**Background**

Installers end screened four-pair data cables at patch panels and wall plates, often with little room behind the panel. Punch-down tools slow them down and get lost. They need a shielded Cat6A keystone jack that closes on the cable by hand.

**Goals**

- Close on the prepared cable with a hand force of 100 N at most and no special tool. Allow at least ten terminations.
- Take cable of 6.0 to 8.5 mm, with copper conductors of 0.40 to 0.57 mm (26 to 23 AWG) and up to 1.5 mm over the insulation.
- Carry 10 Gbit/s. At 500 MHz, return loss is at least 14 dB and near-end crosstalk loss at least 34 dB.
- Connect the cable's screen to the plug's shell and to a metal panel.
- Carry 1 A per way at up to 57 V, with at least 0.5 mm of air between live metal and the screen.
- Survive 750 plug matings and hold a latched plug against 50 N.
- Release from the panel by finger, with 20 N at most.

**Constraints**

- Port to IEC 60603-7-51: opening 11.9 x 6.8 mm, eight contacts at 1.02 mm pitch.
- Panel opening 14.9 x 19.2 mm, in sheet of 1.5 mm (1.6 at most). The panel's front lies 8.2 mm behind the port's face.
- Closed size at most 42 mm long, 18 mm wide and 25 mm high. Mass at most 25 g.
- Indoor use, -10 to 60 °C.
- 500,000 a year, at a factory cost of 2.50 euros.
- The maker is a connector factory. Its punches cannot cut a slot narrower than four fifths of the metal's thickness, and its assembly line has no screwdriving or gluing stations.

---

Depths are measured from the port's face toward the cable. Widths run along the row of contacts, heights across it.

## What the hand, the cable and the plug ask for

Pressing one insulated wire into a cutting slot takes about 10 N, so eight take about 80 N. This is an estimate to be tested. The cable's diameter varies by 2.5 mm. The plug pulls with 50 N.

## Closing on the cable

**1. Two opposed wings drive the wires home.** A cap pushed by thumb would use 80 of the 100 N allowed, and would neither lock nor grip the cable. A single lever would push the cap on one side and tilt it. Two wings squeezed together push both sides, lock to each other and close round the cable.

They pivot 15 mm deep, beside the terminals, and the arms of one reach 33.4 mm. Hinged behind the cap, at 26.6 mm, the same 18.4 mm lever would end at 45 mm, past the 42 allowed.

**2. The forks stand in two rows of four.** Each wire goes into a bronze fork 2.3 mm wide. One row of eight at 2.95 mm pitch would be 7 x 2.95 + 2.3 = 23 mm wide, against 18 allowed. Two rows take 11.7 mm.

**3. The punch limit sets the fork's thickness.** The thinnest conductor is 0.40 mm, so the slot must be narrower. Strip of 0.5 mm allows no slot under 0.40 mm and would not grip. Strip of 0.4 mm allows 0.32 mm, which is the size used.

**4. A cap and a block guide the wires.** The cap holds each wire in a keyhole. Its pushers for the middle four wires reach 0.4 mm further, so those enter first and the peak force drops. The block's four posts guide the cap, and a key stops it going on reversed. Both are flame-retardant polycarbonate.

**5. The cable grip is sprung.** A fixed collar that holds 6.0 mm would have to crush an 8.5 mm cable by 2.5 mm. So a toothed saddle slides 3.3 mm in one wing, opposite a plain collar on the other. The gap over the teeth runs from 5.8 to 9.1 mm.

Two stainless springs (0.35 mm wire, 3.3 mm outside, five active coils) give about 1 N/mm each. They are compressed 1.5 mm at rest and 4.8 mm at full travel, so together they press with 3 to 10 N. A cable tie in a 2.9 mm seat takes the pull on the cable.

**6. The wings catch on a 0.3 mm pawl.** Zinc bends little, so the pawl is low and the whole 0.7 mm side plate of the hook wing flexes. The estimate is 160 MPa at the plate's root and 260 MPa at a sharp corner, against a yield of about 240. That corner must get a radius, which the model doesn't have yet. The arm is no longer spread once shut.

## One metal path from braid to panel

**7. The body, wings and saddle are nickel-plated zinc castings.** Folded sheet would be lighter, but the panel hook, plug shoulders and pivot seats would need extra pieces and joints. Casting makes them in one shot, which the cost aim favours. For the same reason the wings turn on cast stubs instead of separate pins. The 25 g limit keeps the wings' side plates at 0.7 mm and their back walls at 0.8 mm.

**8. A bronze spring earths the plug.** Its two fingers press on the sides of the plug's shell and lie in channels in the body. The body's fixed hook touches the panel.

## The port and its 500 MHz path

**9. The body forms the port.** The plug's latch bears on two shoulders, each 1.12 x 0.9 mm. At 50 N that is 50 / (2 x 1.12 x 0.9) = 25 MPa with full contact, which is low for zinc. The plug stops 8.5 mm deep.

**10. Eight folded bronze springs meet the plug.** They are 0.35 mm thick and gold plated for the 750 matings. Each presses with about 1.1 N, an estimate to be tested. A nylon carrier spaces them.

**11. A circuit board joins springs to forks.** One-piece contacts would save the board, but leave nowhere to put the small capacitor plates that cancel the plug's crosstalk. The board is 1.0 mm thick with four layers, whose copper is not drawn. Ways 1 and 2, 4 and 5, and 7 and 8 also cross behind the springs' folds. Ledges and a rib in the body back the board while the wires go in. The ledges are cut back 1.5 mm from the forks' pads.

With extreme plugs the estimate falls up to 1.4 dB short of the 34 dB asked, and trimming the plates suits them to one plug, not to the whole range. On the board the plates lie almost a whole spring's length from the plug's blades. Before release some must move to a flexible film on the springs' free tips, with room made for it in the carrier's comb, and the gain must be worked out, then measured with extreme plugs. The model doesn't yet have the film or the room for it in the comb.

## Holding in the panel

**12. One hook is fixed, one latch springs.** Two rigid hooks that overlap both edges would span more than the 19.2 mm opening and could not be pushed through it. The nose is 14.5 x 16.2 mm, which leaves 3 mm of height for rocking the jack in. The fixed hook is 1.4 mm high.

The latch is an acetal hairpin, which needs no separate spring. Its seat stands 0.4 mm above the panel's edge, so it presses on it. To let go, the barb must drop 1.2 mm, and it can drop 1.4 mm. Folding the hairpin over its own foot keeps its top 12.3 mm from the axis, within the height limit.

## Making it

- Body, wings and saddle: zinc die casting, nickel plated. The body has slides for the mouth and for the room behind. The hook wing has one slide for its eyes.
- Latch, block, cap and carrier: injection moulding. The block and carrier open along the jack's axis. The cap also needs a slide at each side for its keyholes.
- Contacts, forks and shield spring: stamped from phosphor bronze strip. Contacts are plated gold over nickel, the others tinned.
- Saddle springs: coiled with closed ends.
- Board: etched and drilled in panels.
- Bought: the cable tie.

## Assembly, without screws or glue

1. Slide the panel latch into the body's T-slot.
2. Put the springs on the saddle, slide the hook wing over them, and stake its groove mouths.
3. Hook both wings' stubs into the body from behind, then outward into their seats.
4. Solder the forks into the board from behind.
5. Lay the contacts in the carrier, push their tails through the board from the front, and solder them and the shield spring.
6. Push this insert into the body.
7. Snap the terminal block in. It traps the insert, the latch and the wings' stubs.
8. Set the cap on the block.

## Check against the brief

| Target | Verdict |
|---|---|
| Hand force 100 N | To be tested; estimated peak 60 N |
| Ten terminations | To be tested once the arm's corner has its radius (see 6); as drawn, it passes yield locally |
| Cable 6.0 to 8.5 mm | Bare cable fits: grip 5.8 to 9.1 mm, cap hole 8.6 mm. The thickest cable with its braid folded back is to be tested |
| Conductors 0.40 to 0.57 mm, 1.5 mm insulation | Slots fit; the joints are to be tested |
| Return loss 14 dB | To be tested; estimate 16.7 dB |
| Crosstalk 34 dB | Missed with extreme plugs, by up to 1.4 dB on the estimate (see 11). Estimate 34.2 dB with a mid-range plug, to be tested |
| Screen to plug and panel | Path complete; resistance to be tested |
| 1 A at 57 V | Heating to be tested |
| 0.5 mm of air | Met: 1.0 mm at the contacts' folds, and 9.2 - 8.05 = 1.15 mm from the wire ends to the wings' backs. This holds only for ends cut flush with the cap, so the installer's instructions must ask for it |
| 750 matings, 50 N pull | To be tested |
| Panel release 20 N | To be tested; estimate 10 N |
| Port and panel fit | Met for 1.5 mm sheet: port 11.9 x 6.8 mm, contacts at 1.02 mm, nose 14.5 x 16.2 mm in the 14.9 x 19.2 mm opening, panel's front 8.2 mm deep, panel gap 1.6 mm. Sheet of 1.6 mm leaves no play for the casting's tolerance, so the body's stops behind the panel must move back before release |
| 42 x 18 x 25 mm | Met: 37.5 x 16.2 x 22.3 mm |
| 25 g | Met: 22 g |
| -10 to 60 °C | To be tested |
| 2.50 euros | Not costed; cast-in pivots and teeth and the one-piece latch serve it |
| 500,000 a year | Not shown; the dies' cavities and the line's cycle time are to be worked out |
| Punch limit | Met: 0.32 / 0.4 = 0.8 |
| No screws or glue | Met |

Weak spots still open:

- The crosstalk margin is thin even with a mid-range plug, so the plates, once moved, must also be trimmed on first samples.
- An arm of the hook wing prised much beyond its 0.3 mm will bend for good. The catch wing needs a stop outside each arm, not drawn so far.
- The highest plug blades may stress the contacts to 600 MPa, so the strip must be spring temper.
- Slots stay open between the body and the wings' backs. They interrupt the screen and let in dust. Their leakage at 500 MHz must be worked out, to settle whether the wings need lips that cover them.

design.py (build123d, millimetres) builds the pieces and their assembly, and ends with product, the parts list, where each made piece names the folder of its shop programs. Its other words: bodies: what moves as one, the first standing still; joins: how the copies of a body hold; joints: a tree, each at 0 in the pose drawn; after: joints that move first; holds_by: the pair that keeps a setting, or hand, or load; flexible: thin and springy; stops: copies that meet at the end of a range; followers: pushed along until they touch; springs: their two ends; order: each copy with the way it comes from, and how far; show: about six seconds of the product at work; set: formed after fitting; comes_out: pulls right out; pushed: stays until it is moved on; limbs: a latch, tab or flap that bends as part of its piece; yearly: how many are made in a year; spec: the ratings, loads, sizes and flows of such a product; tools: tool points with their payload.

FILE: design.py
"""Shielded Cat6A keystone jack, toolless. 

x points to the panel latch and z runs across the width. A depth counts from the front face toward the cable, along -y."""
from math import cos, radians, sin, tan

from build123d import *


DRAFT = 0.5
LEAN = tan(radians(DRAFT))
PLAY, EDGE_R = 0.05, 0.25
FIT, END_PLAY = 0.1, 0.2  # clearance a side between pieces, and along a stack of them
HALF = 8.1  # half the width over wings and pads

# Nose, hook and latch: keystone, for an opening of 14.9 x 19.2
NOSE_X, NOSE_Z = 8.1, 7.25
PANEL_FRONT, PANEL_BACK = 8.2, 9.8  # for a panel of 1.5, and 1.6 at most
HOOK_X, HOOK_Z, HOOK_FROM = -9.5, 4.1, 5.1
HOOK = [(0.2 - NOSE_X, HOOK_FROM), (HOOK_X, PANEL_FRONT - 0.3), (HOOK_X, PANEL_FRONT), (0.2 - NOSE_X, PANEL_FRONT)]
LATCH_Z, LATCH_SEAT, LATCH_TOP, LATCH_THICK, LATCH_PRESS = 5, 11.5, 12.3, 1.2, 9
BEAK_X, BEAK_DEPTH, BEAK_R = 10.2, 5.9, 0.3  # the ramp runs on 0.5, to enter the opening and to land on the body
CURL_X, CURL_DEPTH, CURL_R, CURL_GAP, CURL_ROOT = 9, 17.3, 1.25, 0.6, 16.7
FOOT_FROM, FOOT_Z, FOOT_THICK = 14, 5.6, 0.8  # the latch's root fills its T-slot
FOOT_X = CURL_X - CURL_R
FOOT_END = 17.1  # its tabs reach the block's stops, so that the panel's edge cannot push the latch back
REST_X, REST_Z, REST_DEPTHS = 8.8, 2.5, (10, 12)  # a rest on the body backs the latch where the fully open hook wing bears on it

# Plug cavity: RJ45, IEC 60603-7-51
FLOOR, PLUG_HIGH, PLUG_Z = -5, 6.8, 5.95
CEILING = FLOOR + PLUG_HIGH
WIDE_SLOT, WIDE_FLOOR, NARROW_SLOT, NARROW_FLOOR = 6.3, -6.4, 4.06, -7.3
FRONT_WALL, CATCH, PLUG_STOP, LEAD_IN = 1.4, 2.4, 8.5, 0.9
STOP_TOP = -3  # the plug's stops stand in the floor's corners
BROW_END, BROW_TIP = 1.8, 0.25  # the ceiling runs on behind the front wall, and its back slopes away from the contacts
BROW = [(CEILING, FRONT_WALL), (CEILING, BROW_END), (CEILING + BROW_TIP, BROW_END), (CEILING + BROW_TIP + BROW_END - FRONT_WALL, FRONT_WALL)]
PITCH = 1.02
WAYS = [(n - 3.5) * PITCH for n in range(8)]  # z of contacts 1 to 8

# Body
SIDE_END, FLANGE_X, FLANGE_FROM, FLANGE_END, EAR_X, EAR_END = 15.5, 9.35, 13, 16.9, 8.3, 18.8
SHOULDER = 15.1  # where each shut wing lands on the pads
PAD = [(3.5, 11.4), (3.5, PANEL_BACK), (4.9, PANEL_BACK), (5.7, 10.7), (5.7, 13.3), (3.4, 13.3), (2.4, SHOULDER)]
WINDOW_X, WINDOW_FROM, WINDOW_END = 2.3, 12.5, 13.9
LABEL_X, LABEL_Z, LABEL_DEEP = (3.7, 7.2), 6.25, 0.25
ROOM_X, ROOM_Z, RELIEF = 6.9, 6.4, 9.6  # the room for board and block
LEDGE, RIB_Z = 0.4, 0.5  # ledges and a rib back the board while the wires are pressed in
CREEPAGE = 1.5  # from a way to the shield; IEC 60603-7 asks 1.4
PIVOT_X, PIVOT_DEPTH, STUB_D, STUB_Z, ENTRY_X = 7.75, 15, 1.6, 6.45, 5.1  # stubs in hooked seats

# Wings, drawn shut
HOOK_OPEN, CATCH_OPEN = 56, 68
HOOK_SWING, CATCH_SWING = 110.5, 147.5  # until they meet the latch and the fixed hook
BACK, BACK_WALL, PLATE, LAP, LAP_THICK = 10, 0.8, 0.7, 0.5, 0.25
WING_FRONT = [(0, SHOULDER + 0.02), (2.6, SHOULDER), (3.6, 13.55), (8.4, 13.5, 1), (BACK, 15.3, 1.5)]
BACK_FROM, CAM_X, LAP_DEPTHS = 19.3, 0.7, (16, 26)
COLLAR_R, LIP_HIGH, LIP_LONG = 5.3, 0.8, 0.7

# Hook wing. A slit parts each arm from the housing of the saddle, so that its whole side plate is its spring
HOOK_REAR, HOUSING_Z, ARCH_Z = 33.4, 5.2, 4.2
CORNER, RIB_END = (26.6, 30.2), 6.8
ARM_Z, ARM_FACE, ARM_TIP, ARM_TIP_R, ARM_TAPER = 5.3, 31.4, -8, 0.8, 4
SLIT = 0.6  # it is cut right through
EYE_X, EYE_Z = (-6.4, -4.4), (5.9, 7.05)
# a lug enters its eye by a groove under the arm's tip, and spreads the arm, with about 4 N, by a pawl that clicks in behind it
PAWL, ARM_SPREAD = 0.3, 1.35
HOOK_SIDE = [(BACK, 28.6, 1.5), (8.2, 30.8, 1), (5, 31.3), (1, HOOK_REAR), (ARM_TIP, HOOK_REAR - PLAY), (ARM_TIP, ARM_FACE + 0.9),
             (EYE_X[0] - 0.4, ARM_FACE + PLAY), (-1.5, ARM_FACE), (0, 29.5)]
HOUSING = [(BACK, 30.8), (7, HOOK_REAR - 0.1), (CAM_X, HOOK_REAR)]
TONGUE = [(LAP, 0), (LAP, LAP_THICK), (-LAP / 3, LAP_THICK), (FIT - LAP, LAP_THICK - FIT), (FIT - LAP, 0)]
GRIPS, GRIP_Z, GRIP_DEEP = (22.2, 24, 25.8), 6.7, 0.15

# Cable saddle: it slides in the hook wing, and takes cable of 6 to 8.5. Its springs press the braid on the catch wing's collar
# and the cap's rim, and so hold the eyes on the lugs and the catch wing on the body's shoulders: this is the screen's earth
SADDLE_X, SADDLE_WALL, SADDLE_Z, SADDLE_FROM, LENGTH, NECK_Z, TRAVEL = -4.2, 0.8, ARCH_Z - FIT, 30.2, 37.5, 1.3, 3.3
SADDLE_BACK = SADDLE_X + COLLAR_R + SADDLE_WALL
TOOTH_ROWS, TEETH, TOOTH_STEP, TOOTH_LONG, TOOTH_WIDE, TOOTH_HIGH = (30.6, 31.35, 34.8, 35.55), 9, 10.5, 0.5, 0.8, 0.2
GUIDE_DEPTHS, GUIDE_Z, GUIDE_LIP_X, STAKE_X = (27.25, 27.9), 4.7, 3.6, 1.3  # its plate runs in two grooves, whose mouths are staked shut
SPRING_D, SPRING_WIRE, SPRING_COILS, SPRING_FREE = 3.3, 0.35, 5, 7.9
SPRING_DEPTH, SPRING_Z, SPRING_FLOOR, PEG_D, PEG_HIGH = 29.65, 1.9, 8.3, 2.3, 1
POCKET_END = SPRING_DEPTH + SPRING_D / 2 + FIT

# Catch wing
CATCH_COLLAR_X, CATCH_COLLAR_WALL = -0.4, 1.1
CATCH_COLLAR_EDGE, CATCH_COLLAR_Z, CATCH_LENGTH = 2.9, 4.5, 37
CATCH_CORNER, CATCH_INSIDE, CATCH_REAR, REAR_FROM = 28.9, 30, 30.9, 2.2
CATCH_SIDE = [(BACK, CATCH_CORNER, 1.5), (8.2, CATCH_REAR - PLAY, 1), (REAR_FROM, CATCH_REAR, 0.5), (0, CATCH_CORNER)]
NOTCH = [(7, CATCH_REAR), (7.3, CATCH_INSIDE), (BACK, CATCH_CORNER - 0.7), (BACK, CATCH_REAR)]
LUG_LONG, LUG_WIDE, LUG_TOP, LUG_RAMP, LUG_SLACK = 1.5, 0.75, 32.65, 0.55, 0.15

# Board, contacts and shield spring
BOARD_FROM, BOARD_THICK, BOARD_R = 11.5, 1, 0.5
BOARD_END = BOARD_FROM + BOARD_THICK
TAIL_OUT, PAD_RING = 0.5, 0.2
CONTACT_T, CONTACT_W, CONTACT_ROOT_W, CONTACT_R, CONTACT_HOLE = 0.35, 0.45, 0.65, 0.7, 0.7
CONTACT_NOSE, CONTACT_NECK, CONTACT_TIP, CONTACT_LEG = 2.6, 3.8, 9.1, 10.6
CONTACT_FOLD, CONTACT_SLOPE, JOG_DEPTHS = 2.65, 23, (3.6, 5.6)  # spring temper; a plug lifts each against about 1.1 N, to a slope of 14 (TIA-1096-A: 13 to 24)
# Ways 1 and 2, 4 and 5, 7 and 8 cross behind the fold, against crosstalk. Of each kind: x of its run, x of its tail, and its step in z
SHORT, LONG, STRAIGHT = (5.25, 2.8, PITCH), (4.5, 0.6, -PITCH), (4.85, 1.7, 0)
KINDS = [SHORT, LONG, STRAIGHT, SHORT, LONG, STRAIGHT, SHORT, LONG]
TAILS = [(row, z + jog) for z, (_, row, jog) in zip(WAYS, KINDS)]  # x and z of the tails of contacts 1 to 8
GROOVES_FROM, COMB_FROM, COMB_END, COMB_FOOT, COMB_Z, COMB_SLOT, ROOF, CHEEK_Z = 7, 8.6, 10, -1.6, 5.2, 0.5, 0.8, 4.8
SHIELD_T, SHIELD_W, SHIELD_X, SHIELD_R, SHIELD_Z = 0.15, 1.2, -2.05, 0.6, 6.2
SHIELD_TIP, SHIELD_BOW = 1.7, (5.6, 5.5)  # the bow stands 0.3 into the plug's way

# Insulation displacement contacts, for 23 to 26 AWG
IDC_T, IDC_SLOT = 0.4, 0.32  # 0.5 strip takes no slot this fine
IDC_W, IDC_STEM, IDC_TAIL, IDC_HOLE, IDC_MOUTH = 2.3, 1.2, 0.6, 0.8, 1.4
IDC_HEAD, IDC_ROOT, IDC_THROAT, IDC_TIP = 15, 18, 21.8, 22.9  # the slot runs 3 past the wire, so that the tines spring
IDC_X, IDC_MIDDLE, IDC_OUTER = 4.75, 1.75, 4.7
IDC_OFFSET = (IDC_W - IDC_STEM) / 2  # the stems of a pair stand toward each other, away from the shield and the next pair
IDCS = [(i * IDC_X, k * z, k * side) for i in (1, -1) for k in (1, -1) for z, side in ((IDC_MIDDLE, 1), (IDC_OUTER, -1))]
IDC_TAILS = [(x, z + side * IDC_OFFSET) for x, z, side in IDCS]

# Terminal block and lacing cap
WALL, WIRE_D, WIRE_DEPTH = 1.1, 1.5, 21
STAGGER = 0.4  # the middle four wires enter their forks first, which lowers the peak force
BLOCK_Z, DECK, RAIL_X, RAIL_END, POST_END, LANE_X, BARB = 7.1, 19.9, 3.45, 23.3, 25.15, 2.2, 0.55
TONGUE_END, TONGUE_SLIT, FUNNEL = 18.3, 0.6, 0.3  # the tongues that carry the barbs, and the lead-in of the forks
KEY_W, KEY_DEEP = 1.2, 0.5  # against a reversed cap
CAP_X, CAP_FROM, CAP_BACK, CAP_R, BAND_Z, BAND_HIGH = 8.05, 19.1, 26.3, 1.8, 3.7, 0.3
CABLE_R, RIM_R, RIM_END, RIM_ANGLE = 4.3, 5.4, 29.5, 165
CAP_INSIDE, CAP_PRESS = POST_END + PLAY, CAP_BACK + BAND_HIGH + PLAY
CAP_STROKE, CAP_LIFT = 2.5, 8
KEYHOLE = [(0.9, CAP_FROM), (0.48, CAP_FROM + 0.7), (0.48, WIRE_DEPTH)]  # half of the neck that pinches a wire
CAM = [(9.4, CAP_PRESS - 1.4), (7.2, CAP_PRESS), (4, CAP_PRESS + PLAY, 8), (CAM_X, CAP_PRESS + 0.65, 0.3)]  # the wings' faces that bear on the cap

SIDE = Plane(origin=(0, 0, 0), x_dir=(1, 0, 0), z_dir=(0, 0, -1))  # sketches in x and depth
BOTH = (1, -1)


def end_view(depth):
    """The plane for sketches in x and z."""
    return Plane.XZ.offset(depth)


def along(xs, zs, depths, draft=0.0, mode=Mode.ADD):
    """Extrudes a rectangle from the first depth to the second; it narrows by the draft."""
    with BuildSketch(end_view(depths[0])) as sketch:
        with Locations((sum(xs) / 2, sum(zs) / 2)):
            Rectangle(abs(xs[1] - xs[0]), abs(zs[1] - zs[0]))
    return extrude(sketch.sketch, depths[1] - depths[0], dir=(0, -1, 0), taper=draft, mode=mode)


def across(outline, zs, draft=0.0, mode=Mode.ADD):
    """Extrudes an outline in x and depth from the first z to the second. A corner's third number is its radius."""
    with BuildSketch(SIDE.offset(-zs[0])) as sketch:
        Polygon(*[corner[:2] for corner in outline], align=None)
        for x, depth, *radius in outline:
            if radius:
                fillet(sketch.vertices().sort_by_distance((x, depth))[0], *radius)
    return extrude(sketch.sketch, zs[1] - zs[0], dir=(0, 0, 1), taper=draft, mode=mode)


def upright(zs, depths, xs, draft=DRAFT, mode=Mode.ADD):
    """Extrudes a rectangle in z and depth from the first x to the second."""
    with BuildSketch(Plane.YZ.offset(xs[0])) as sketch:
        with Locations((-sum(depths) / 2, sum(zs) / 2)):
            Rectangle(abs(depths[1] - depths[0]), abs(zs[1] - zs[0]))
    return extrude(sketch.sketch, xs[1] - xs[0], dir=(1, 0, 0), taper=draft, mode=mode)


def mirrored(half):
    return half + [(-x, *rest) for x, *rest in reversed(half)]


def span(half, middle=0):
    return middle - half, middle + half


def body_room():
    """All that lies behind the body's front wall, and the T-slot of the latch"""
    with BuildPart() as room:
        along((STOP_TOP, ROOM_X - 0.1), span(PLUG_Z), (FRONT_WALL, BOARD_FROM), -DRAFT)
        across(BROW, span(ROOM_Z), mode=Mode.SUBTRACT)
        along((LEDGE - ROOM_X, 0), span(PLUG_Z), (RELIEF, BOARD_FROM))
        along((ROOM_X - LEDGE, NOSE_X), span(RIB_Z), (FRONT_WALL, BOARD_FROM), DRAFT, Mode.SUBTRACT)
        with BuildSketch(end_view(BOARD_FROM)):  # the ledges keep clear of the forks' pads
            with Locations(*IDC_TAILS):
                Circle(IDC_HOLE / 2 + PAD_RING + CREEPAGE)
        extrude(amount=-2 * TAIL_OUT)
        along(span(ROOM_X), span(ROOM_Z), (BOARD_FROM, EAR_END + 1), -DRAFT)
        along((NARROW_FLOOR, 0), span(WIDE_SLOT / 2), (CATCH, EAR_END + 1), -DRAFT)
        along(span(SHIELD_W / 2 + FIT, SHIELD_X), span(SHIELD_Z + SHIELD_T / 2), (FRONT_WALL, BOARD_FROM), -DRAFT)
        along((FOOT_X, FOOT_X + FOOT_THICK), span(FOOT_Z + FIT), (FOOT_FROM - FIT, EAR_END + 1), -DRAFT)
        along((NOSE_X, BACK), span(LATCH_Z + FIT), (FLANGE_FROM, EAR_END + 1), -DRAFT)
        along(span(BACK + 1), span(ROOM_Z - 0.1), (FLANGE_END, EAR_END + 1))
    return room.part


def body_mouth():
    """The RJ45 opening with its latch slots, and the sunk field above it."""
    with BuildPart() as mouth:
        across([(FLOOR, 0), (CEILING + LEAD_IN, 0), (CEILING, LEAD_IN), (CEILING, FRONT_WALL), (FLOOR, FRONT_WALL)], span(PLUG_Z))
        along((FLOOR, STOP_TOP), span(PLUG_Z - 0.03), (PLUG_STOP, 0), -DRAFT)
        along((WIDE_FLOOR, FLOOR), span(WIDE_SLOT / 2), (0, CATCH))
        across([(FLOOR, 0), (FLOOR, CATCH), (NARROW_FLOOR, CATCH), (NARROW_FLOOR, FRONT_WALL), (0.25 - NOSE_X, 0)], span(NARROW_SLOT / 2))
        along(LABEL_X, span(LABEL_Z), (0, LABEL_DEEP))
    return mouth.part


def make_body():
    outline = [(NOSE_X, -1), (NOSE_X, FLANGE_FROM), (FLANGE_X, FLANGE_FROM + 1), (FLANGE_X, FLANGE_END), (EAR_X, FLANGE_END),
               (EAR_X - 0.3, EAR_END), (ROOM_X, EAR_END), (ROOM_X, SIDE_END)]
    seat = STUB_D / 2 + FIT
    with BuildPart() as body:
        across(mirrored(outline), (0, NOSE_Z), DRAFT)
        split(bisect_by=end_view(0))
        fillet([e for e in body.faces().sort_by(Axis.Z)[-1].edges() if e.center().Y > -FLANGE_FROM], EDGE_R)
        across(HOOK, (0, HOOK_Z), DRAFT)
        across([(ROOM_X, REST_DEPTHS[0]), (REST_X, REST_DEPTHS[0]), (REST_X, REST_DEPTHS[1]), (ROOM_X, REST_DEPTHS[1])], (0, REST_Z), DRAFT)
        across(mirrored(PAD), (NOSE_Z, HALF))
        along(span(WINDOW_X), (0, HALF), (WINDOW_FROM, WINDOW_END), mode=Mode.SUBTRACT)
        # a stub goes in from behind, then outward into its seat; the block's key shuts the entry
        with BuildSketch(SIDE.offset(-NOSE_Z)):
            with Locations((PIVOT_X, PIVOT_DEPTH)):
                Circle(seat)
                Rectangle(PIVOT_X - ENTRY_X, 2 * seat, align=(Align.MAX, Align.CENTER))
            mirror(about=Plane.YZ)
        extrude(amount=NOSE_Z - STUB_Z + FIT, mode=Mode.SUBTRACT)
        mirror(about=Plane.XY)
        add([body_room(), body_mouth()], mode=Mode.SUBTRACT)
    return body.part


def wing_width(half, mode=Mode.ADD):
    """A wing's width: half at the seam, drawn in toward its back and along its arms."""
    back, tip = half - (BACK + 1) * LEAN, half - BACK * tan(radians(ARM_TAPER))
    with BuildSketch(end_view(0)) as sketch:
        Polygon((0, half), (-BACK, tip), (-BACK, -tip), (0, -half), (BACK + 1, -back), (BACK + 1, back), align=None)
    return extrude(sketch.sketch, LENGTH, mode=mode)


def wing_shell(side, room_end):
    """Two side plates with their pivot stubs, the back wall, and all that lies behind the room."""
    inside = BACK - BACK_WALL
    with BuildPart() as room:
        across([(-1, 0), (BACK + 1, 0), (BACK + 1, BACK_FROM), (inside, BACK_FROM), (inside, room_end - 1.5), (inside - 1.3, room_end - 0.1), (-1, room_end)], span(HALF))
        wing_width(HALF - PLATE, Mode.INTERSECT)
        fillet([e for e in room.edges().filter_by(Axis.Y) if abs(e.center().X - inside) < PLAY], EDGE_R + PLAY)
    with BuildPart() as shell:
        across(WING_FRONT + side, span(HALF))
        wing_width(HALF, Mode.INTERSECT)
        chamfer([e for e in shell.edges().filter_by(Axis.Y) if e.center().X > inside], EDGE_R / 2)
        add(room.part, mode=Mode.SUBTRACT)
        with Locations(*[(PIVOT_X, -PIVOT_DEPTH, k * (STUB_Z + 0.5)) for k in BOTH]):
            Cylinder(STUB_D / 2, 1)
    return shell.part


def barrel(x, radius, depths, mode=Mode.ADD):
    """A cylinder along the cable."""
    with BuildSketch(end_view(depths[0])) as sketch:
        with Locations((x, 0)):
            Circle(radius)
    return extrude(sketch.sketch, depths[1] - depths[0], mode=mode)


def half_collar(centre, wall, edge, half, depths):
    """A shallow half collar for the cable's braid, not yet bored, with the lip that keeps the cable tie on."""
    with BuildPart() as collar:
        for rise, wider, start in ((0, 0, depths[0]), (LIP_HIGH, LIP_HIGH / 2, depths[1] - LIP_LONG)):
            with BuildPart():
                barrel(centre + rise, COLLAR_R + wall, (start, depths[1]))
                along((edge, BACK), span(half + wider), (start, depths[1]), mode=Mode.INTERSECT)
    return collar.part


def pegs(x, way):
    """They centre the ends of the saddle's springs."""
    with BuildSketch(Plane.YZ.offset(x)) as sketch:
        with Locations(*[(-SPRING_DEPTH, k * SPRING_Z) for k in BOTH]):
            Circle(PEG_D / 2)
    return extrude(sketch.sketch, PEG_HIGH, dir=(way, 0, 0), taper=10 * DRAFT)


def arm_tip():
    """What is taken off the upper arm: its eye, the lug's groove beside the pawl, and the corners of its tip."""
    crest, outer = EYE_Z[1] - PLAY - PAWL, HALF + (ARM_TIP + ARM_TIP_R) * tan(radians(ARM_TAPER))
    with BuildPart() as tip:
        with BuildSketch(end_view(CORNER[1])):
            Polygon((ARM_TIP - 1, ARM_Z), (ARM_TIP + ARM_TIP_R, ARM_Z), (ARM_TIP + ARM_TIP_R, HALF), (ARM_TIP - 1, HALF), align=None)
            with Locations((ARM_TIP, (ARM_Z + outer) / 2)):
                RectangleRounded(3, outer - ARM_Z + FIT, ARM_TIP_R, align=(Align.MIN, Align.CENTER), mode=Mode.SUBTRACT)
        extrude(amount=LENGTH - CORNER[1])
        along(EYE_X, EYE_Z, (CORNER[1], LENGTH))
        with BuildSketch(end_view(CORNER[1])):
            Polygon((ARM_TIP, EYE_Z[0] - PLAY), (EYE_X[0], EYE_Z[0]), (EYE_X[0], crest), (EYE_X[0] - 0.3, crest), (ARM_TIP, EYE_Z[1] + FIT), align=None)
        extrude(amount=LUG_TOP + LUG_SLACK - CORNER[1])
    return tip.part

def make_hook_wing(staked=True):
    plate, inside = HALF - PLATE, BACK - BACK_WALL
    with BuildPart() as housing:
        across(CAM + HOUSING[::-1] + [(BACK, CAM[0][1])], span(HOUSING_Z))
        upright(span(HOUSING_Z), (BACK_FROM, LENGTH), (CAM_X, BACK), DRAFT, Mode.INTERSECT)
        upright(span(ARCH_Z), (BACK_FROM, GUIDE_DEPTHS[1] + PLAY), (inside, 0), -DRAFT, Mode.SUBTRACT)
        upright(span(ARCH_Z), (BACK_FROM, POCKET_END), (SPRING_FLOOR, 0), -DRAFT, Mode.SUBTRACT)
        along((STAKE_X if staked else 0, inside), span(GUIDE_Z + FIT), (GUIDE_DEPTHS[0] - PLAY, GUIDE_DEPTHS[1] + PLAY), mode=Mode.SUBTRACT)
        along((0, GUIDE_LIP_X), span(GUIDE_Z + FIT), (BACK_FROM, GUIDE_DEPTHS[0] + PLAY), mode=Mode.SUBTRACT)
        with BuildPart(mode=Mode.SUBTRACT):  # the arch
            barrel(SADDLE_X + TRAVEL + FIT, COLLAR_R + SADDLE_WALL, (SPRING_DEPTH, LENGTH))
            upright(span(ARCH_Z), (SPRING_DEPTH, LENGTH), (SPRING_FLOOR, 0), -DRAFT, Mode.INTERSECT)
        pegs(SPRING_FLOOR, -1)
    with BuildPart() as wing:
        add(wing_shell(HOOK_SIDE, CORNER[1]))
        upright(span(ARM_Z), (CORNER[0], LENGTH), (CAM_X, -BACK), -DRAFT, Mode.SUBTRACT)  # between the arms
        for k in BOTH:
            across(CAM[1:] + [(CAM_X, CAP_PRESS + 1.35), (CAM[1][0], CAP_PRESS + 1.45)], (k * HOUSING_Z, k * (plate + 0.1)))
        upright(span(HOUSING_Z + SLIT), (CORNER[0], LENGTH), (CAM_X - SLIT, BACK), -DRAFT, Mode.SUBTRACT)
        upright(span(plate - RIB_END * LEAN), (CORNER[0], LENGTH), (RIB_END, BACK), -DRAFT, Mode.SUBTRACT)
        add([arm_tip(), arm_tip().mirror(Plane.XY)], mode=Mode.SUBTRACT)
        add(housing.part)
        for k in BOTH:
            with BuildSketch(end_view(LAP_DEPTHS[0])):  # a tongue with a lead-in shuts the seam
                Polygon(*[(x, k * (plate + z)) for x, z in TONGUE][::k], align=None)
            extrude(amount=LAP_DEPTHS[1] - LAP_DEPTHS[0], dir=(0, -1, 0))
        for depth in GRIPS:
            across([(BACK, depth - GRIP_DEEP), (BACK - GRIP_DEEP, depth), (BACK, depth + GRIP_DEEP)], span(GRIP_Z), mode=Mode.SUBTRACT)
    return wing.part


def make_saddle():
    """A toothed half collar, the seat of its springs, and the plate that guides it."""
    edge = SADDLE_X + (COLLAR_R**2 - SADDLE_Z**2) ** 0.5 + 0.2
    with BuildPart() as saddle:
        add(half_collar(SADDLE_X, SADDLE_WALL, edge, SADDLE_Z, (SADDLE_FROM, LENGTH)))
        along((edge, SADDLE_BACK), span(SADDLE_Z), (SADDLE_FROM, POCKET_END - FIT))
        along((STAKE_X, SADDLE_BACK), span(SADDLE_Z), (GUIDE_DEPTHS[0], SADDLE_FROM))
        along((edge, SADDLE_BACK), span(NECK_Z), (GUIDE_DEPTHS[0], SADDLE_FROM))
        along((STAKE_X, BACK - BACK_WALL - TRAVEL), span(GUIDE_Z), GUIDE_DEPTHS)
        barrel(SADDLE_X, COLLAR_R, (GUIDE_DEPTHS[0], LENGTH), Mode.SUBTRACT)
        pegs(SADDLE_BACK, 1)
        for depth in TOOTH_ROWS:
            with BuildSketch(end_view(depth)):
                with Locations((SADDLE_X, 0)):
                    with PolarLocations(COLLAR_R, TEETH, -TOOTH_STEP * (TEETH - 1) / 2, TOOTH_STEP * TEETH):
                        Trapezoid(TOOTH_WIDE, 2 * TOOTH_HIGH, 50, rotation=90)
            extrude(amount=TOOTH_LONG / 2, both=True)
    return saddle.part


def make_saddle_spring():
    with BuildPart() as spring:
        with BuildSketch():
            Circle(SPRING_D / 2)
            Circle(SPRING_D / 2 - SPRING_WIRE, mode=Mode.SUBTRACT)
        extrude(amount=SPRING_FLOOR - SADDLE_BACK)
    return spring.part


def make_catch_wing():
    """Drawn with its back toward +x, like the hook wing."""
    plate, outer = HALF - PLATE, EYE_Z[1] - PLAY
    lug = [(CATCH_REAR - 0.4, outer), (LUG_TOP - LUG_RAMP, outer), (LUG_TOP, outer - PAWL - PLAY), (LUG_TOP, outer - LUG_WIDE), (CATCH_REAR - 0.4, outer - LUG_WIDE)]
    with BuildPart() as wing:
        add(wing_shell(CATCH_SIDE, CATCH_INSIDE))
        along((-1, REAR_FROM), span(plate), (CATCH_CORNER, CATCH_REAR), mode=Mode.SUBTRACT)
        add(half_collar(CATCH_COLLAR_X, CATCH_COLLAR_WALL, CATCH_COLLAR_EDGE, CATCH_COLLAR_Z, (CATCH_INSIDE, CATCH_LENGTH)))
        barrel(CATCH_COLLAR_X, COLLAR_R, (CATCH_CORNER, CATCH_LENGTH), Mode.SUBTRACT)
        for k in BOTH:
            across(CAM + [(CAM_X, CATCH_CORNER - 0.4), (REAR_FROM, CATCH_CORNER), (REAR_FROM, CATCH_INSIDE + 0.3), (8.5, CATCH_INSIDE + 0.3), (CAM[0][0], CATCH_CORNER - 0.7)],
                   (k * (RIM_R + END_PLAY), k * (plate + 0.1)))
            with BuildSketch(Plane.YZ.offset(-EYE_X[0] - LUG_SLACK)):
                Polygon(*[(-depth, k * z) for depth, z in lug][::k], align=None)
            extrude(amount=LUG_LONG, dir=(-1, 0.15, 0))
            across(NOTCH, (k * EYE_Z[0], k * (plate - 0.1)), mode=Mode.SUBTRACT)  # for the screwdriver that spreads an arm
        along((-1, LAP), span(HALF - LAP_THICK), (PIVOT_DEPTH, CATCH_REAR), mode=Mode.SUBTRACT)  # the seam's rebate
    return wing.part


def make_panel_latch():
    """A hairpin: its foot slides into the body's T-slot, its barb catches the panel's front."""
    top, foot = CURL_X + CURL_R, FOOT_X + FOOT_THICK
    beak = [(BEAK_X + BEAK_R * cos(radians(a)), BEAK_DEPTH - BEAK_R * sin(radians(a))) for a in (45, 120, 195)]
    with BuildPart() as latch:
        with BuildSketch(SIDE):
            with BuildLine():
                Polyline((top, CURL_DEPTH), (LATCH_SEAT, PANEL_FRONT), (LATCH_TOP, PANEL_FRONT), (LATCH_TOP, PANEL_FRONT - 0.4), beak[0])
                ThreePointArc(*beak)
                Polyline(beak[2], (LATCH_SEAT - LATCH_THICK, PANEL_FRONT - 0.6), (foot + CURL_GAP, CURL_ROOT))
                CenterArc((foot + CURL_GAP / 2, CURL_ROOT), CURL_GAP / 2, 0, 180)
                Polyline((foot, CURL_ROOT), (foot, FOOT_FROM), (FOOT_X, FOOT_FROM), (FOOT_X, CURL_DEPTH))
                CenterArc((CURL_X, CURL_DEPTH), CURL_R, 0, 180)
            make_face()
        extrude(amount=LATCH_Z)
        draft(latch.faces().sort_by(Axis.Z)[1:-1], SIDE, DRAFT)
        fillet(latch.faces().sort_by(Axis.Z)[0].edges().sort_by_distance((LATCH_SEAT, -FLANGE_FROM, -LATCH_Z))[0], BEAK_R)
        along((FOOT_X, foot), (-FOOT_Z, -LATCH_Z + 0.1), (FOOT_FROM + PLAY, FOOT_END))
        mirror(about=Plane.XY)
    return latch.part


def contact_path(run, row):
    """The corners of a contact's centre line, from tail to tip."""
    return [(row, BOARD_END + TAIL_OUT), (row, CONTACT_LEG), (run, CONTACT_LEG), (run, CONTACT_NOSE), (CONTACT_FOLD, CONTACT_NOSE),
            (CONTACT_FOLD - (CONTACT_TIP - CONTACT_NOSE) * tan(radians(CONTACT_SLOPE)), CONTACT_TIP)]


def bent_strip(plane, path, radius, thick, wide):
    with BuildPart() as bent:
        with BuildLine(plane) as centre:
            FilletPolyline(*path, radius=radius + thick / 2)
        with BuildSketch(Plane(centre.line @ 0, x_dir=plane.z_dir, z_dir=centre.line % 0)):
            Rectangle(wide, thick)
        sweep(path=centre.wire())
    return bent.part


def make_contact(run, row, jog):
    """A folded spring, wide at the fold where the stress is, whose run steps aside to its tail."""
    path, (front, rear) = contact_path(run, row), JOG_DEPTHS
    narrow, wide = CONTACT_W / 2, CONTACT_ROOT_W / 2
    with BuildPart() as contact:
        add(bent_strip(SIDE, [(run, front), *path[3:]], CONTACT_R, CONTACT_T, CONTACT_ROOT_W))
        for k in BOTH:
            along(span(BACK), (k * narrow, k), (CONTACT_NECK, LENGTH), mode=Mode.SUBTRACT)
        with BuildSketch(Plane.YZ.offset(run)):
            Polygon((-front, wide), (-rear, jog + wide), (-rear, jog - wide), (-front, -wide), align=None)
        extrude(amount=CONTACT_T / 2, both=True)
        add(bent_strip(SIDE.offset(-jog), [*path[:3], (run, rear)], CONTACT_R, CONTACT_T, CONTACT_W))
    return contact.part


def make_short_contact():
    return make_contact(*SHORT)


def make_long_contact():
    return make_contact(*LONG)


def make_straight_contact():
    return make_contact(*STRAIGHT)


def shield_path():
    """The corners of the shield spring's centre line, in z and depth."""
    finger = [(SHIELD_Z, BOARD_FROM - SHIELD_T / 2), SHIELD_BOW, (SHIELD_Z, SHIELD_TIP)]
    return [(-z, d) for z, d in reversed(finger)] + finger


def make_shield_spring():
    """A U of strip, soldered to the board, that earths both sides of the plug's shell to the body."""
    return bent_strip(Plane(origin=(0, 0, 0), x_dir=(0, 0, 1), z_dir=(1, 0, 0)), shield_path(), SHIELD_R, SHIELD_T, SHIELD_W)


def make_carrier():
    """A roof with a groove for each contact, two cheeks that guide the plug, and a comb whose bar preloads the contacts' tips."""
    roof, rear, front = SHORT[0] + CONTACT_T / 2, COMB_END, FRONT_WALL + END_PLAY
    with BuildPart() as carrier:
        along((roof + END_PLAY, roof + END_PLAY + ROOF), span(CHEEK_Z + 0.2), (rear, front), DRAFT)
        along((LONG[0] - CONTACT_T, roof + ROOF), span(CHEEK_Z + 0.2), (rear, GROOVES_FROM), DRAFT)
        along((COMB_FOOT, roof), span(COMB_Z), (rear, COMB_FROM))
        for k in BOTH:
            along((CEILING, ROOM_X - 0.1), (k * CHEEK_Z, k * (PLUG_Z - PLAY)), (rear, BROW_END + END_PLAY), DRAFT)
            along((CEILING, CEILING + WALL), (k * CHEEK_Z, k * (PLUG_Z - PLAY)), (rear, BOARD_FROM))
            along((STOP_TOP + PLAY, COMB_FOOT), (k * (COMB_Z - WALL), k * COMB_Z), (rear, COMB_FROM))  # a foot on the plug's stop
        for (run, row, _), (_, z) in zip(KINDS, TAILS):
            along((contact_path(run, row)[-1][0] - CONTACT_T / 2, run + CONTACT_T / 2), span(COMB_SLOT / 2, z), (rear, GROOVES_FROM), mode=Mode.SUBTRACT)
    return carrier.part


def idc_outline():
    """The fork's two edges from tail to tip, and half of its slot, in z and depth."""
    tail = [(IDC_TAIL / 2 - 0.1, BOARD_FROM - TAIL_OUT), (IDC_TAIL / 2, BOARD_FROM - 0.2), (IDC_TAIL / 2, BOARD_END), (IDC_STEM / 2, BOARD_END)]
    tine = [(IDC_W / 2, IDC_TIP - 0.5), (IDC_W / 2 - 0.3, IDC_TIP)]
    straight = [(IDC_OFFSET + z, d) for z, d in tail] + tine
    stepped = [(IDC_OFFSET - z, d) for z, d in tail] + [(IDC_W / 2 - IDC_STEM, IDC_HEAD), (-IDC_W / 2, IDC_HEAD + 1.5)] + [(-z, d) for z, d in tine]
    return straight, stepped, [(IDC_MOUTH / 2, IDC_TIP), (IDC_SLOT / 2, IDC_THROAT), (IDC_SLOT / 2, IDC_ROOT + 0.1), (IDC_SLOT / 4, IDC_ROOT)]


def make_idc():
    straight, stepped, slot = idc_outline()
    with BuildPart() as idc:
        with BuildSketch():
            Polygon(*straight, *mirrored(slot), *reversed(stepped), align=None)
        extrude(amount=IDC_T / 2, both=True)
    return idc.part


def make_board():
    with BuildPart() as board:
        with BuildSketch():
            RectangleRounded(2 * (ROOM_X - FIT), 2 * (ROOM_Z - FIT), BOARD_R)
            with Locations(*TAILS):
                Circle(CONTACT_HOLE / 2, mode=Mode.SUBTRACT)
            with Locations(*IDC_TAILS):
                Circle(IDC_HOLE / 2, mode=Mode.SUBTRACT)
        extrude(amount=BOARD_THICK)
    return board.part


def make_terminal_block():
    """A hollow base that snaps into the body, two slotted rails round the forks, and four posts that guide the cap."""
    x, z, step, holds = ROOM_X - FIT, ROOM_Z - FIT, SIDE_END + END_PLAY, WINDOW_END - END_PLAY
    with BuildPart() as block:
        along(span(x), span(z), (step, BOARD_END), DRAFT)
        along(span(x), span(z), (step, DECK), DRAFT)
        for i in BOTH:
            along((i * RAIL_X, i * x), span(z), (DECK, RAIL_END), DRAFT)
            for k in BOTH:
                along((i * LANE_X, i * x), (k * (z - 0.5), k * BLOCK_Z), (step, DECK), DRAFT)
                along((i * RAIL_X, i * x), (k * (IDC_OUTER + WIRE_D / 2), k * BLOCK_Z), (DECK, POST_END), DRAFT)
                along((i * (ENTRY_X + END_PLAY), i * x), (k * (z - 0.5), k * BLOCK_Z), (step, PIVOT_DEPTH - STUB_D / 2 + FIT))  # key behind a stub
        fillet([e for e in block.faces().group_by(Axis.Y)[0].edges().filter_by(Axis.Z) if abs(e.center().X) > x - WALL], CAP_R - WALL)
        for k in BOTH:
            with BuildSketch(Plane.YZ):
                Polygon((-BOARD_END, k * (z - 0.1)), (0.2 - holds, k * (z + BARB)), (-holds, k * (z + BARB)), (-holds, k * (z - 0.1)), align=None)
            extrude(amount=LANE_X - TONGUE_SLIT - FIT, both=True)
            along((x - 0.2, FOOT_X + FOOT_THICK), (k * (LATCH_Z + FIT), k * (ROOM_Z - END_PLAY)), (FOOT_END, FLANGE_END + 1.5))  # holds the latch in
        along((NARROW_FLOOR, 0.2 - x), span(KEY_W / 2), (step, BOARD_END))  # against a reversed block
        along(span(x - WALL), span(z - WALL), (BOARD_END, DECK - WALL), DRAFT, Mode.SUBTRACT)
        for at_x, at_z, _ in IDCS:
            slot = span(IDC_W / 2 + PLAY, at_z)
            along(span(IDC_T / 2 + FIT, at_x), slot, (DECK - WALL, POST_END), -DRAFT, Mode.SUBTRACT)
            for end, lean in ((BOARD_END, -DRAFT), (DECK - WALL / 2, 30)):
                along(span(IDC_T / 2 + FIT + FUNNEL, at_x), slot, (DECK - WALL, end), lean, Mode.SUBTRACT)
            if abs(at_z) == IDC_OUTER:  # its groove would leave only a skin of the wall
                along(span(IDC_T / 2 + FIT + FUNNEL, at_x), span(ROOM_Z - IDC_OUTER, at_z), (step, BOARD_END), -DRAFT, Mode.SUBTRACT)
            along((at_x / IDC_X * (RAIL_X - 0.1), at_x / IDC_X * x), span(WIRE_D / 2, at_z), (DECK, POST_END), -DRAFT, Mode.SUBTRACT)
        for i in BOTH:  # slits free the tongues that carry the barbs
            along((i * (LANE_X - TONGUE_SLIT), i * (LANE_X - FIT)), span(HALF), (TONGUE_END, BOARD_END), -DRAFT, Mode.SUBTRACT)
        along((0.1 - RAIL_X, -RAIL_X - KEY_DEEP), span(IDC_MIDDLE), (DECK, RAIL_END), -DRAFT, Mode.SUBTRACT)
    return block.part

def make_lacing_cap():
    """A back with the cable hole and its part rim, and four slotted walls that carry the wires onto the forks."""
    outer, inner = ROOM_X + PLAY, RAIL_X - FIT  # the faces of the walls beside the block's rails
    with BuildPart() as cap:
        for back, zs in ((CAP_BACK, (0, BAND_Z)), (CAP_BACK + BAND_HIGH, (BAND_Z, BLOCK_Z))):
            with BuildSketch(SIDE.offset(-zs[0])) as profile:
                Polygon(*mirrored([(CAP_X, CAP_FROM), (CAP_X, back)]), align=None)
                fillet(profile.vertices().group_by(Axis.Y)[-1], CAP_R)
            extrude(amount=zs[0] - zs[1])
        mirror(about=Plane.XY)
        along(span(CAP_X + 1), span(BLOCK_Z), (CAP_BACK + BAND_HIGH, CAP_FROM), DRAFT, Mode.INTERSECT)
        fillet([e for e in cap.edges() if abs(e.center().Z) > BLOCK_Z - 0.1 and e.center().Y < -CAP_BACK], 0.5)
        across(mirrored([(outer + (CAP_INSIDE - CAP_FROM) * LEAN, CAP_FROM), (outer, CAP_INSIDE, CAP_R - WALL)]), span(HALF), mode=Mode.SUBTRACT)
        with BuildSketch():
            Polygon((-CABLE_R, -CAP_INSIDE), (-RIM_R - 0.2, -CAP_INSIDE), (-RIM_R - 0.2, -CAP_BACK), (-RIM_R, -CAP_BACK - 0.7), (0.04 - RIM_R, -RIM_END), (-CABLE_R - 0.04, -RIM_END), align=None)
        rim = revolve(axis=Axis.Y, revolution_arc=RIM_ANGLE, mode=Mode.PRIVATE)
        add(rim.rotate(Axis.Y, -RIM_ANGLE / 2))
        with BuildSketch(end_view(CAP_INSIDE)):
            Circle(CABLE_R)
        extrude(amount=CAP_BACK + BAND_HIGH - CAP_INSIDE, mode=Mode.SUBTRACT)
        for i in BOTH:
            along((i * LANE_X, i * inner), span(BLOCK_Z - 0.1), (CAP_INSIDE + 0.5, DECK), DRAFT)
        along((0.2 - inner, FIT - RAIL_X - KEY_DEEP), span(KEY_W / 2), (CAP_INSIDE, DECK + 0.5), DRAFT)
        for x, z, _ in IDCS:
            i, seat = x / IDC_X, WIRE_DEPTH + WIRE_D / 2 - (STAGGER if abs(z) == IDC_MIDDLE else 0)
            along((x + i * 0.4, i * (outer + 0.2)), span(WIRE_D / 2 - FIT, z), (CAP_INSIDE, seat), DRAFT)  # a pusher beside each fork
            along((i * LANE_X, i * inner), span(WIRE_D / 2, z), (seat, DECK), mode=Mode.SUBTRACT)
            with BuildSketch(Plane.YZ.offset(i * (outer + CAP_X) / 2)):
                with Locations((-WIRE_DEPTH, z)):
                    Circle(WIRE_D / 2)
                Polygon(*[(-d, z + w) for w, d in mirrored(KEYHOLE)], align=None)
            extrude(amount=(CAP_X - outer) / 2, both=True, mode=Mode.SUBTRACT)
    return cap.part


LIFT = Location((0, 0, HALF))


def opened(angle):
    return Location((PIVOT_X, -PIVOT_DEPTH, 0), (0, 0, angle)) * Location((-PIVOT_X, PIVOT_DEPTH, 0))


HOOK_WING = LIFT * opened(HOOK_OPEN)
ACROSS, REARWARD = [cos(radians(HOOK_OPEN)), sin(radians(HOOK_OPEN)), 0], [sin(radians(HOOK_OPEN)), -cos(radians(HOOK_OPEN)), 0]


def on_hook_wing(x, depth, z=0):
    return list((HOOK_WING * Pos(x, -depth, z)).position)


if __name__ == "__main__":
    short, long, straight, idc, spring = make_short_contact(), make_long_contact(), make_straight_contact(), make_idc(), make_saddle_spring()
    assembly = Compound(children=[
        LIFT * make_body(),  # Body-1
        HOOK_WING * make_hook_wing(),  # Hook wing-1
        HOOK_WING * make_saddle(),  # Saddle-1
        *[HOOK_WING * Location((SADDLE_BACK, -SPRING_DEPTH, k * SPRING_Z), (0, 90, 0)) * spring for k in BOTH],  # Saddle spring
        LIFT * Rot(Y=180) * opened(CATCH_OPEN) * make_catch_wing(),  # Catch wing-1
        LIFT * make_panel_latch(),  # Panel latch-1
        LIFT * make_terminal_block(),  # Terminal block-1
        LIFT * make_lacing_cap(),  # Lacing cap-1
        LIFT * end_view(BOARD_FROM).location * make_board(),  # Board-1
        LIFT * make_carrier(),  # Contact carrier-1
        LIFT * Pos(X=SHIELD_X) * make_shield_spring(),  # Shield spring-1
        *[LIFT * Pos(Z=z) * short for z in WAYS[0::3]],  # Short contact
        *[LIFT * Pos(Z=z) * long for z in WAYS[1::3]],  # Long contact
        *[LIFT * Pos(Z=z) * straight for z in WAYS[2::3]],  # Straight contact
        *[LIFT * Plane((x, 0, z), x_dir=(0, 0, side), z_dir=(side, 0, 0)).location * idc for x, z, side in IDCS],  # IDC contact
    ])

CONTACTS = [f"{kind} contact-{n + 1}" for kind, count in (("Short", 3), ("Long", 3), ("Straight", 2)) for n in range(count)]
FORKS = [f"IDC contact-{n}" for n in range(1, 9)]
SPRINGS = ["Saddle spring-1", "Saddle spring-2"]
ARMS, ARM_ROOT = {"upper arm": 1, "lower arm": -1}, RIB_END + FIT
SHIFT = PIVOT_X - ENTRY_X - STUB_D / 2 - FIT

product = {
    "name": "Shielded Cat6A keystone jack",
    "yearly": 500000,
    "pieces": {
        "Body": {"folder": "body", "material": "zinc", "finish": "nickel"},
        "Hook wing": {"folder": "hook_wing", "material": "zinc", "finish": "nickel", "set": True},
        "Saddle": {"folder": "saddle", "material": "zinc", "finish": "nickel"},
        "Saddle spring": {"folder": "saddle_spring", "material": "stainless steel 304"},
        "Catch wing": {"folder": "catch_wing", "material": "zinc", "finish": "nickel"},
        "Panel latch": {"folder": "panel_latch", "material": "acetal (POM)", "finish": "white plastic"},
        "Terminal block": {"folder": "terminal_block", "material": "PC V0", "finish": "#cdd3d3 plastic"},
        "Lacing cap": {"folder": "lacing_cap", "material": "PC V0", "finish": "white plastic"},
        "Board": {"folder": "board", "material": "FR4"},
        "Contact carrier": {"folder": "carrier", "material": "PA6 V0", "finish": "white plastic"},
        "Shield spring": {"folder": "shield_spring", "material": "phosphor bronze", "finish": "tin", "flexible": True},
        "Short contact": {"folder": "short_contact", "material": "phosphor bronze", "finish": "gold", "flexible": True},
        "Long contact": {"folder": "long_contact", "material": "phosphor bronze", "finish": "gold", "flexible": True},
        "Straight contact": {"folder": "straight_contact", "material": "phosphor bronze", "finish": "gold", "flexible": True},
        "IDC contact": {"folder": "idc", "material": "phosphor bronze", "finish": "tin"},
    },
    "bodies": {"jack": ["Body-1"], "hook wing": ["Hook wing-1", *SPRINGS], "saddle": ["Saddle-1"], "catch wing": ["Catch wing-1"], "cap": ["Lacing cap-1"]},
    "joins": [["Terminal block-1", "Body-1", "snap"], *[[copy, "Board-1", "solder"] for copy in CONTACTS + FORKS + ["Shield spring-1"]]],
    "joints": [
        {"name": "catch", "type": "hinge", "on": "jack", "moves": "catch wing", "at": [-PIVOT_X, -PIVOT_DEPTH, HALF], "axis": [0, 0, 1], "range": [CATCH_OPEN - CATCH_SWING, CATCH_OPEN]},
        {"name": "hook", "type": "hinge", "on": "jack", "moves": "hook wing", "at": [PIVOT_X, -PIVOT_DEPTH, HALF], "axis": [0, 0, -1], "range": [HOOK_OPEN - HOOK_SWING, HOOK_OPEN],
         "after": {"catch": CATCH_OPEN}, "holds_by": ["Hook wing-1", "Catch wing-1"]},
        {"name": "saddle", "type": "slide", "on": "hook wing", "moves": "saddle", "at": on_hook_wing(SADDLE_BACK, SPRING_DEPTH), "axis": ACROSS, "range": [0, TRAVEL]},
        {"name": "cap", "type": "slide", "on": "jack", "moves": "cap", "at": [0, -CAP_BACK, HALF], "axis": [0, -1, 0], "range": [0, CAP_LIFT], "comes_out": True},
    ],
    "limbs": [
        {"name": "latch", "of": "Panel latch-1", "box": [[CURL_X, -CURL_DEPTH, -HALF], [LATCH_TOP + 1, 0, HALF]], "at": [CURL_X + 0.8, -CURL_DEPTH, HALF], "axis": [0, 0, 1], "range": [0, LATCH_PRESS]},
        *[{"name": arm, "of": "Hook wing-1", "box": [[-BACK, -LENGTH, k * (HOUSING_Z + PLAY)], [ARM_ROOT, 0, k * (HALF + 1)]],
           "at": on_hook_wing(ARM_ROOT, CORNER[0], k * (HALF - PLATE / 2)), "axis": [-k * v for v in REARWARD], "range": [0, ARM_SPREAD]} for arm, k in ARMS.items()],
    ],
    "springs": [{"copy": copy, "from": ["saddle", on_hook_wing(SADDLE_BACK, SPRING_DEPTH, k * SPRING_Z)], "to": ["hook wing", on_hook_wing(SPRING_FLOOR, SPRING_DEPTH, k * SPRING_Z)]}
                for copy, k in zip(SPRINGS, BOTH)],
    "followers": [
        # a hand sets the cap to within CAP_STROKE, and the cams of both wings drive it home
        {"joint": "cap", "between": ["Lacing cap-1", "Catch wing-1"], "pushed": True},
        *[{"joint": arm, "between": [arm, "Catch wing-1"], "toward": -1} for arm in ARMS],
    ],
    "stops": [
        {"joint": "hook", "at": HOOK_OPEN, "between": ["upper arm", "Body-1"]},
        {"joint": "catch", "at": CATCH_OPEN, "between": ["Catch wing-1", "Body-1"]},
        # forced further, the wing presses the latch down until it lands on the body's rest
        {"joint": "hook", "at": HOOK_OPEN - HOOK_SWING, "between": ["Hook wing-1", "latch"]},
        {"joint": "catch", "at": CATCH_OPEN - CATCH_SWING, "between": ["Catch wing-1", "Body-1"]},
        *[{"joint": "saddle", "at": end, "between": ["Saddle-1", "Hook wing-1"]} for end in (0, TRAVEL)],
        {"joint": "latch", "at": LATCH_PRESS, "between": ["latch", "Body-1"]},
        {"joint": "cap", "at": 0, "between": ["Lacing cap-1", "Terminal block-1"]},
    ],
    "order": [
        {"put": ["Body-1"]},
        {"put": ["Panel latch-1"], "from": [0, -1, 0], "travel": 15},
        {"group": "clamp", "steps": [{"put": ["Saddle-1"]}, *[{"put": copies, "from": ACROSS, "travel": 18} for copies in (SPRINGS, ["Hook wing-1"])]]},
        {"put": ["@clamp"], "path": [[-SHIFT, 0, 0], [0, -15, 0]]},
        {"put": ["Catch wing-1"], "path": [[SHIFT, 0, 0], [0, -15, 0]]},
        # the crossed contacts are nested in pairs, and a fixture holds all eight until they are soldered
        {"group": "sled", "steps": [{"put": ["Contact carrier-1"]}, {"put": CONTACTS, "from": [0, 1, 0], "travel": 14}]},
        {"group": "insert", "steps": [
            {"put": ["Board-1"]},
            {"put": FORKS, "from": [0, -1, 0], "travel": 5},  # soldered before the sled covers their tails
            {"put": ["@sled"], "from": [0, 1, 0], "travel": 14},
            {"put": ["Shield spring-1"], "from": [-1, 0, 0], "travel": 8}]},
        {"put": ["@insert"], "from": [0, -1, 0], "travel": 40},
        {"put": ["Terminal block-1"], "from": [0, -1, 0], "travel": 28},
        {"put": ["Lacing cap-1"], "from": [0, -1, 0], "travel": 20},
    ],
    "show": [
        {"move": {"cap": CAP_LIFT}, "seconds": 1},
        {"move": {"cap": CAP_STROKE}, "seconds": 1},
        {"move": {"catch": CATCH_OPEN}, "seconds": 1},
        {"move": {"hook": HOOK_OPEN}, "seconds": 1.5},
        {"move": {"saddle": TRAVEL, "latch": LATCH_PRESS}, "seconds": 0.8},
        {"move": {"saddle": 0, "latch": 0}, "seconds": 0.8},
    ],
    "spec": {
        "grams": 22, "volts": 57, "watts": 0.2, "celsius": [-10, 60],
        "mates": [["Body-1", "RJ45 jack"], ["Body-1", "keystone jack"]],
        "swap": {"pull": [0, -1, 0], "grip": "Hook wing-1", "release": "latch", "tools": False},  # it is rocked off its fixed hook first
        "amps": {"Short contact-1": 1, "Long contact-1": 1, "Straight contact-1": 1, "IDC contact-1": 1},
    },
}
